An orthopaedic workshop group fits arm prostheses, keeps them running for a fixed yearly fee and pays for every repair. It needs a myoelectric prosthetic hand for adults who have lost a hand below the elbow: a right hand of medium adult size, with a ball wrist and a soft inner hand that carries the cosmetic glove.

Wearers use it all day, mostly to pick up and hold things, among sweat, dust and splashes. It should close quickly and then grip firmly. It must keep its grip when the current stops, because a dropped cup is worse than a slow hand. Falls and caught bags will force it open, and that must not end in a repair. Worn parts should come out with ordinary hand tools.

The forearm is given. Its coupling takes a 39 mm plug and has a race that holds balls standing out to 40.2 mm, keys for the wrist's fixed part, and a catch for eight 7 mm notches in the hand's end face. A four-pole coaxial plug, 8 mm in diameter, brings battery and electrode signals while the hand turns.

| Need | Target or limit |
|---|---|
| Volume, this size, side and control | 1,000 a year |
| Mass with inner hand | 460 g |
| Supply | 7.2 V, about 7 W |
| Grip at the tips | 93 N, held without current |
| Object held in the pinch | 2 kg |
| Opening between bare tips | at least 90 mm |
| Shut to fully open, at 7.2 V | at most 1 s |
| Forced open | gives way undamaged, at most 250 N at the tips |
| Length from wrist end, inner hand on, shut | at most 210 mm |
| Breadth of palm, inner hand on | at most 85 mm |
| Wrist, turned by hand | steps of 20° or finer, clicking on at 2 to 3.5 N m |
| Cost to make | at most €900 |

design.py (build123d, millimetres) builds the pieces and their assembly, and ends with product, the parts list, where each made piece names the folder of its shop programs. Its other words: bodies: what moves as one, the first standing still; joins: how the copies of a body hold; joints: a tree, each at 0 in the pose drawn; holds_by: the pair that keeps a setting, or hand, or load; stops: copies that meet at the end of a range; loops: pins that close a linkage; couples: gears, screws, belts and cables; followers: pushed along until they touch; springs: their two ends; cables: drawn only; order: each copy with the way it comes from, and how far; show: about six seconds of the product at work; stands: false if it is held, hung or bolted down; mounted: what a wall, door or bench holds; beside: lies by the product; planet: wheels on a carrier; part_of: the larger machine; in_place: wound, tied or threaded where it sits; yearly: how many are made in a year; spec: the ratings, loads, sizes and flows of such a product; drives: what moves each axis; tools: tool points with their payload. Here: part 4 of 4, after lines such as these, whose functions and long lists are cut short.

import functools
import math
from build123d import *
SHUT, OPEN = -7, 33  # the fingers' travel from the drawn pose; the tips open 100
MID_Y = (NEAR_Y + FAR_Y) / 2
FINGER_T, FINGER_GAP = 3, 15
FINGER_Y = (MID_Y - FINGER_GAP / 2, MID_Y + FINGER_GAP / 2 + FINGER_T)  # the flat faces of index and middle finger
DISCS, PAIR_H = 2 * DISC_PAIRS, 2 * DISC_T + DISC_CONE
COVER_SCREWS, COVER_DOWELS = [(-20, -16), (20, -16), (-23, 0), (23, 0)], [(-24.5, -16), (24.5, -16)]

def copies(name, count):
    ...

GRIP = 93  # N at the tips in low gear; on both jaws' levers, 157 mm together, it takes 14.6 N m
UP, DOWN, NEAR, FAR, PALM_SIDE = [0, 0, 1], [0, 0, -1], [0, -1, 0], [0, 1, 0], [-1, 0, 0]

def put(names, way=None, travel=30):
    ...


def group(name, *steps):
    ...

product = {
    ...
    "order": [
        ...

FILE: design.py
        group("drive", put("Drive carrier-1"), put(["Needle cup-1", "Needle set-1"], FAR), put(copies("Cover dowel", 2), FAR), put("Clutch shaft-1", NEAR, 40),
              *[put(name, FAR) for name in ("Bevel shim-1", "Thrust washer-1", "Clutch plate-1", "Clutch lining-1", "Bevel wheel-1")],
              put("@cartridge", DOWN), {"put": copies("Drive screw", 2), "path": [[0, 0, 10.5], [0, 30, 0]]},
              *[put(name, FAR) for name in ("Clutch lining-2", "Clutch plate-2", *copies("Disc spring", DISCS), *copies("Clutch nut", 2))]),
        put("@drive", FAR, 40), put(copies("Carrier screw", 2), FAR),
        group("cover", put("Wheel cover-1"), put("Cover bush-1", NEAR)), put("@cover", FAR), put(copies("Cover screw", len(COVER_SCREWS)), FAR),
        {"put": ["Lid-1"], "path": [[0, -4, 0], [0, 0, -2.7], [60, 0, 0]]}, put(copies("Lid screw", 2), NEAR),
        put(copies("Finger cap", 2), PALM_SIDE), put("Thumb cap-1", UP),
        put("Inner hand-1", UP), {"put": ["Finger wire-1"], "in_place": "threaded"}, put("Cuff ring-1", DOWN),
    ],
    "show": [{"move": {"fingers": OPEN}, "seconds": 1.2}, {"move": {"wrist": 60}, "seconds": 1.2}, {"move": {"fingers": SHUT}, "seconds": 1.3},
             {"move": {"wrist": 0}, "seconds": 1.2}, {"move": {"fingers": 20}, "seconds": 0.8}, {"move": {"fingers": 0}, "seconds": 0.6}],
    "stands": False, "mounted": ["Ball cage-1", "Thrust ring-1"], "part_of": "forearm prosthesis",
    "beside": ["Inner hand-1", "Finger wire-1", "Cuff ring-1"],
    "spec": {"grams": 460, "volts": 7.2, "watts": 7,
             "loads": [{"on": "Thumb-1", "newtons": GRIP, "way": [-0.75, 0, -0.66], "at": [-68, MID_Y, 150]},
                       *[{"on": copy, "newtons": GRIP / 2, "way": [0.75, 0, 0.66], "at": [-39, y - FINGER_T / 2, 166]} for copy, y in zip(copies("Finger", 2), FINGER_Y)]]},
}
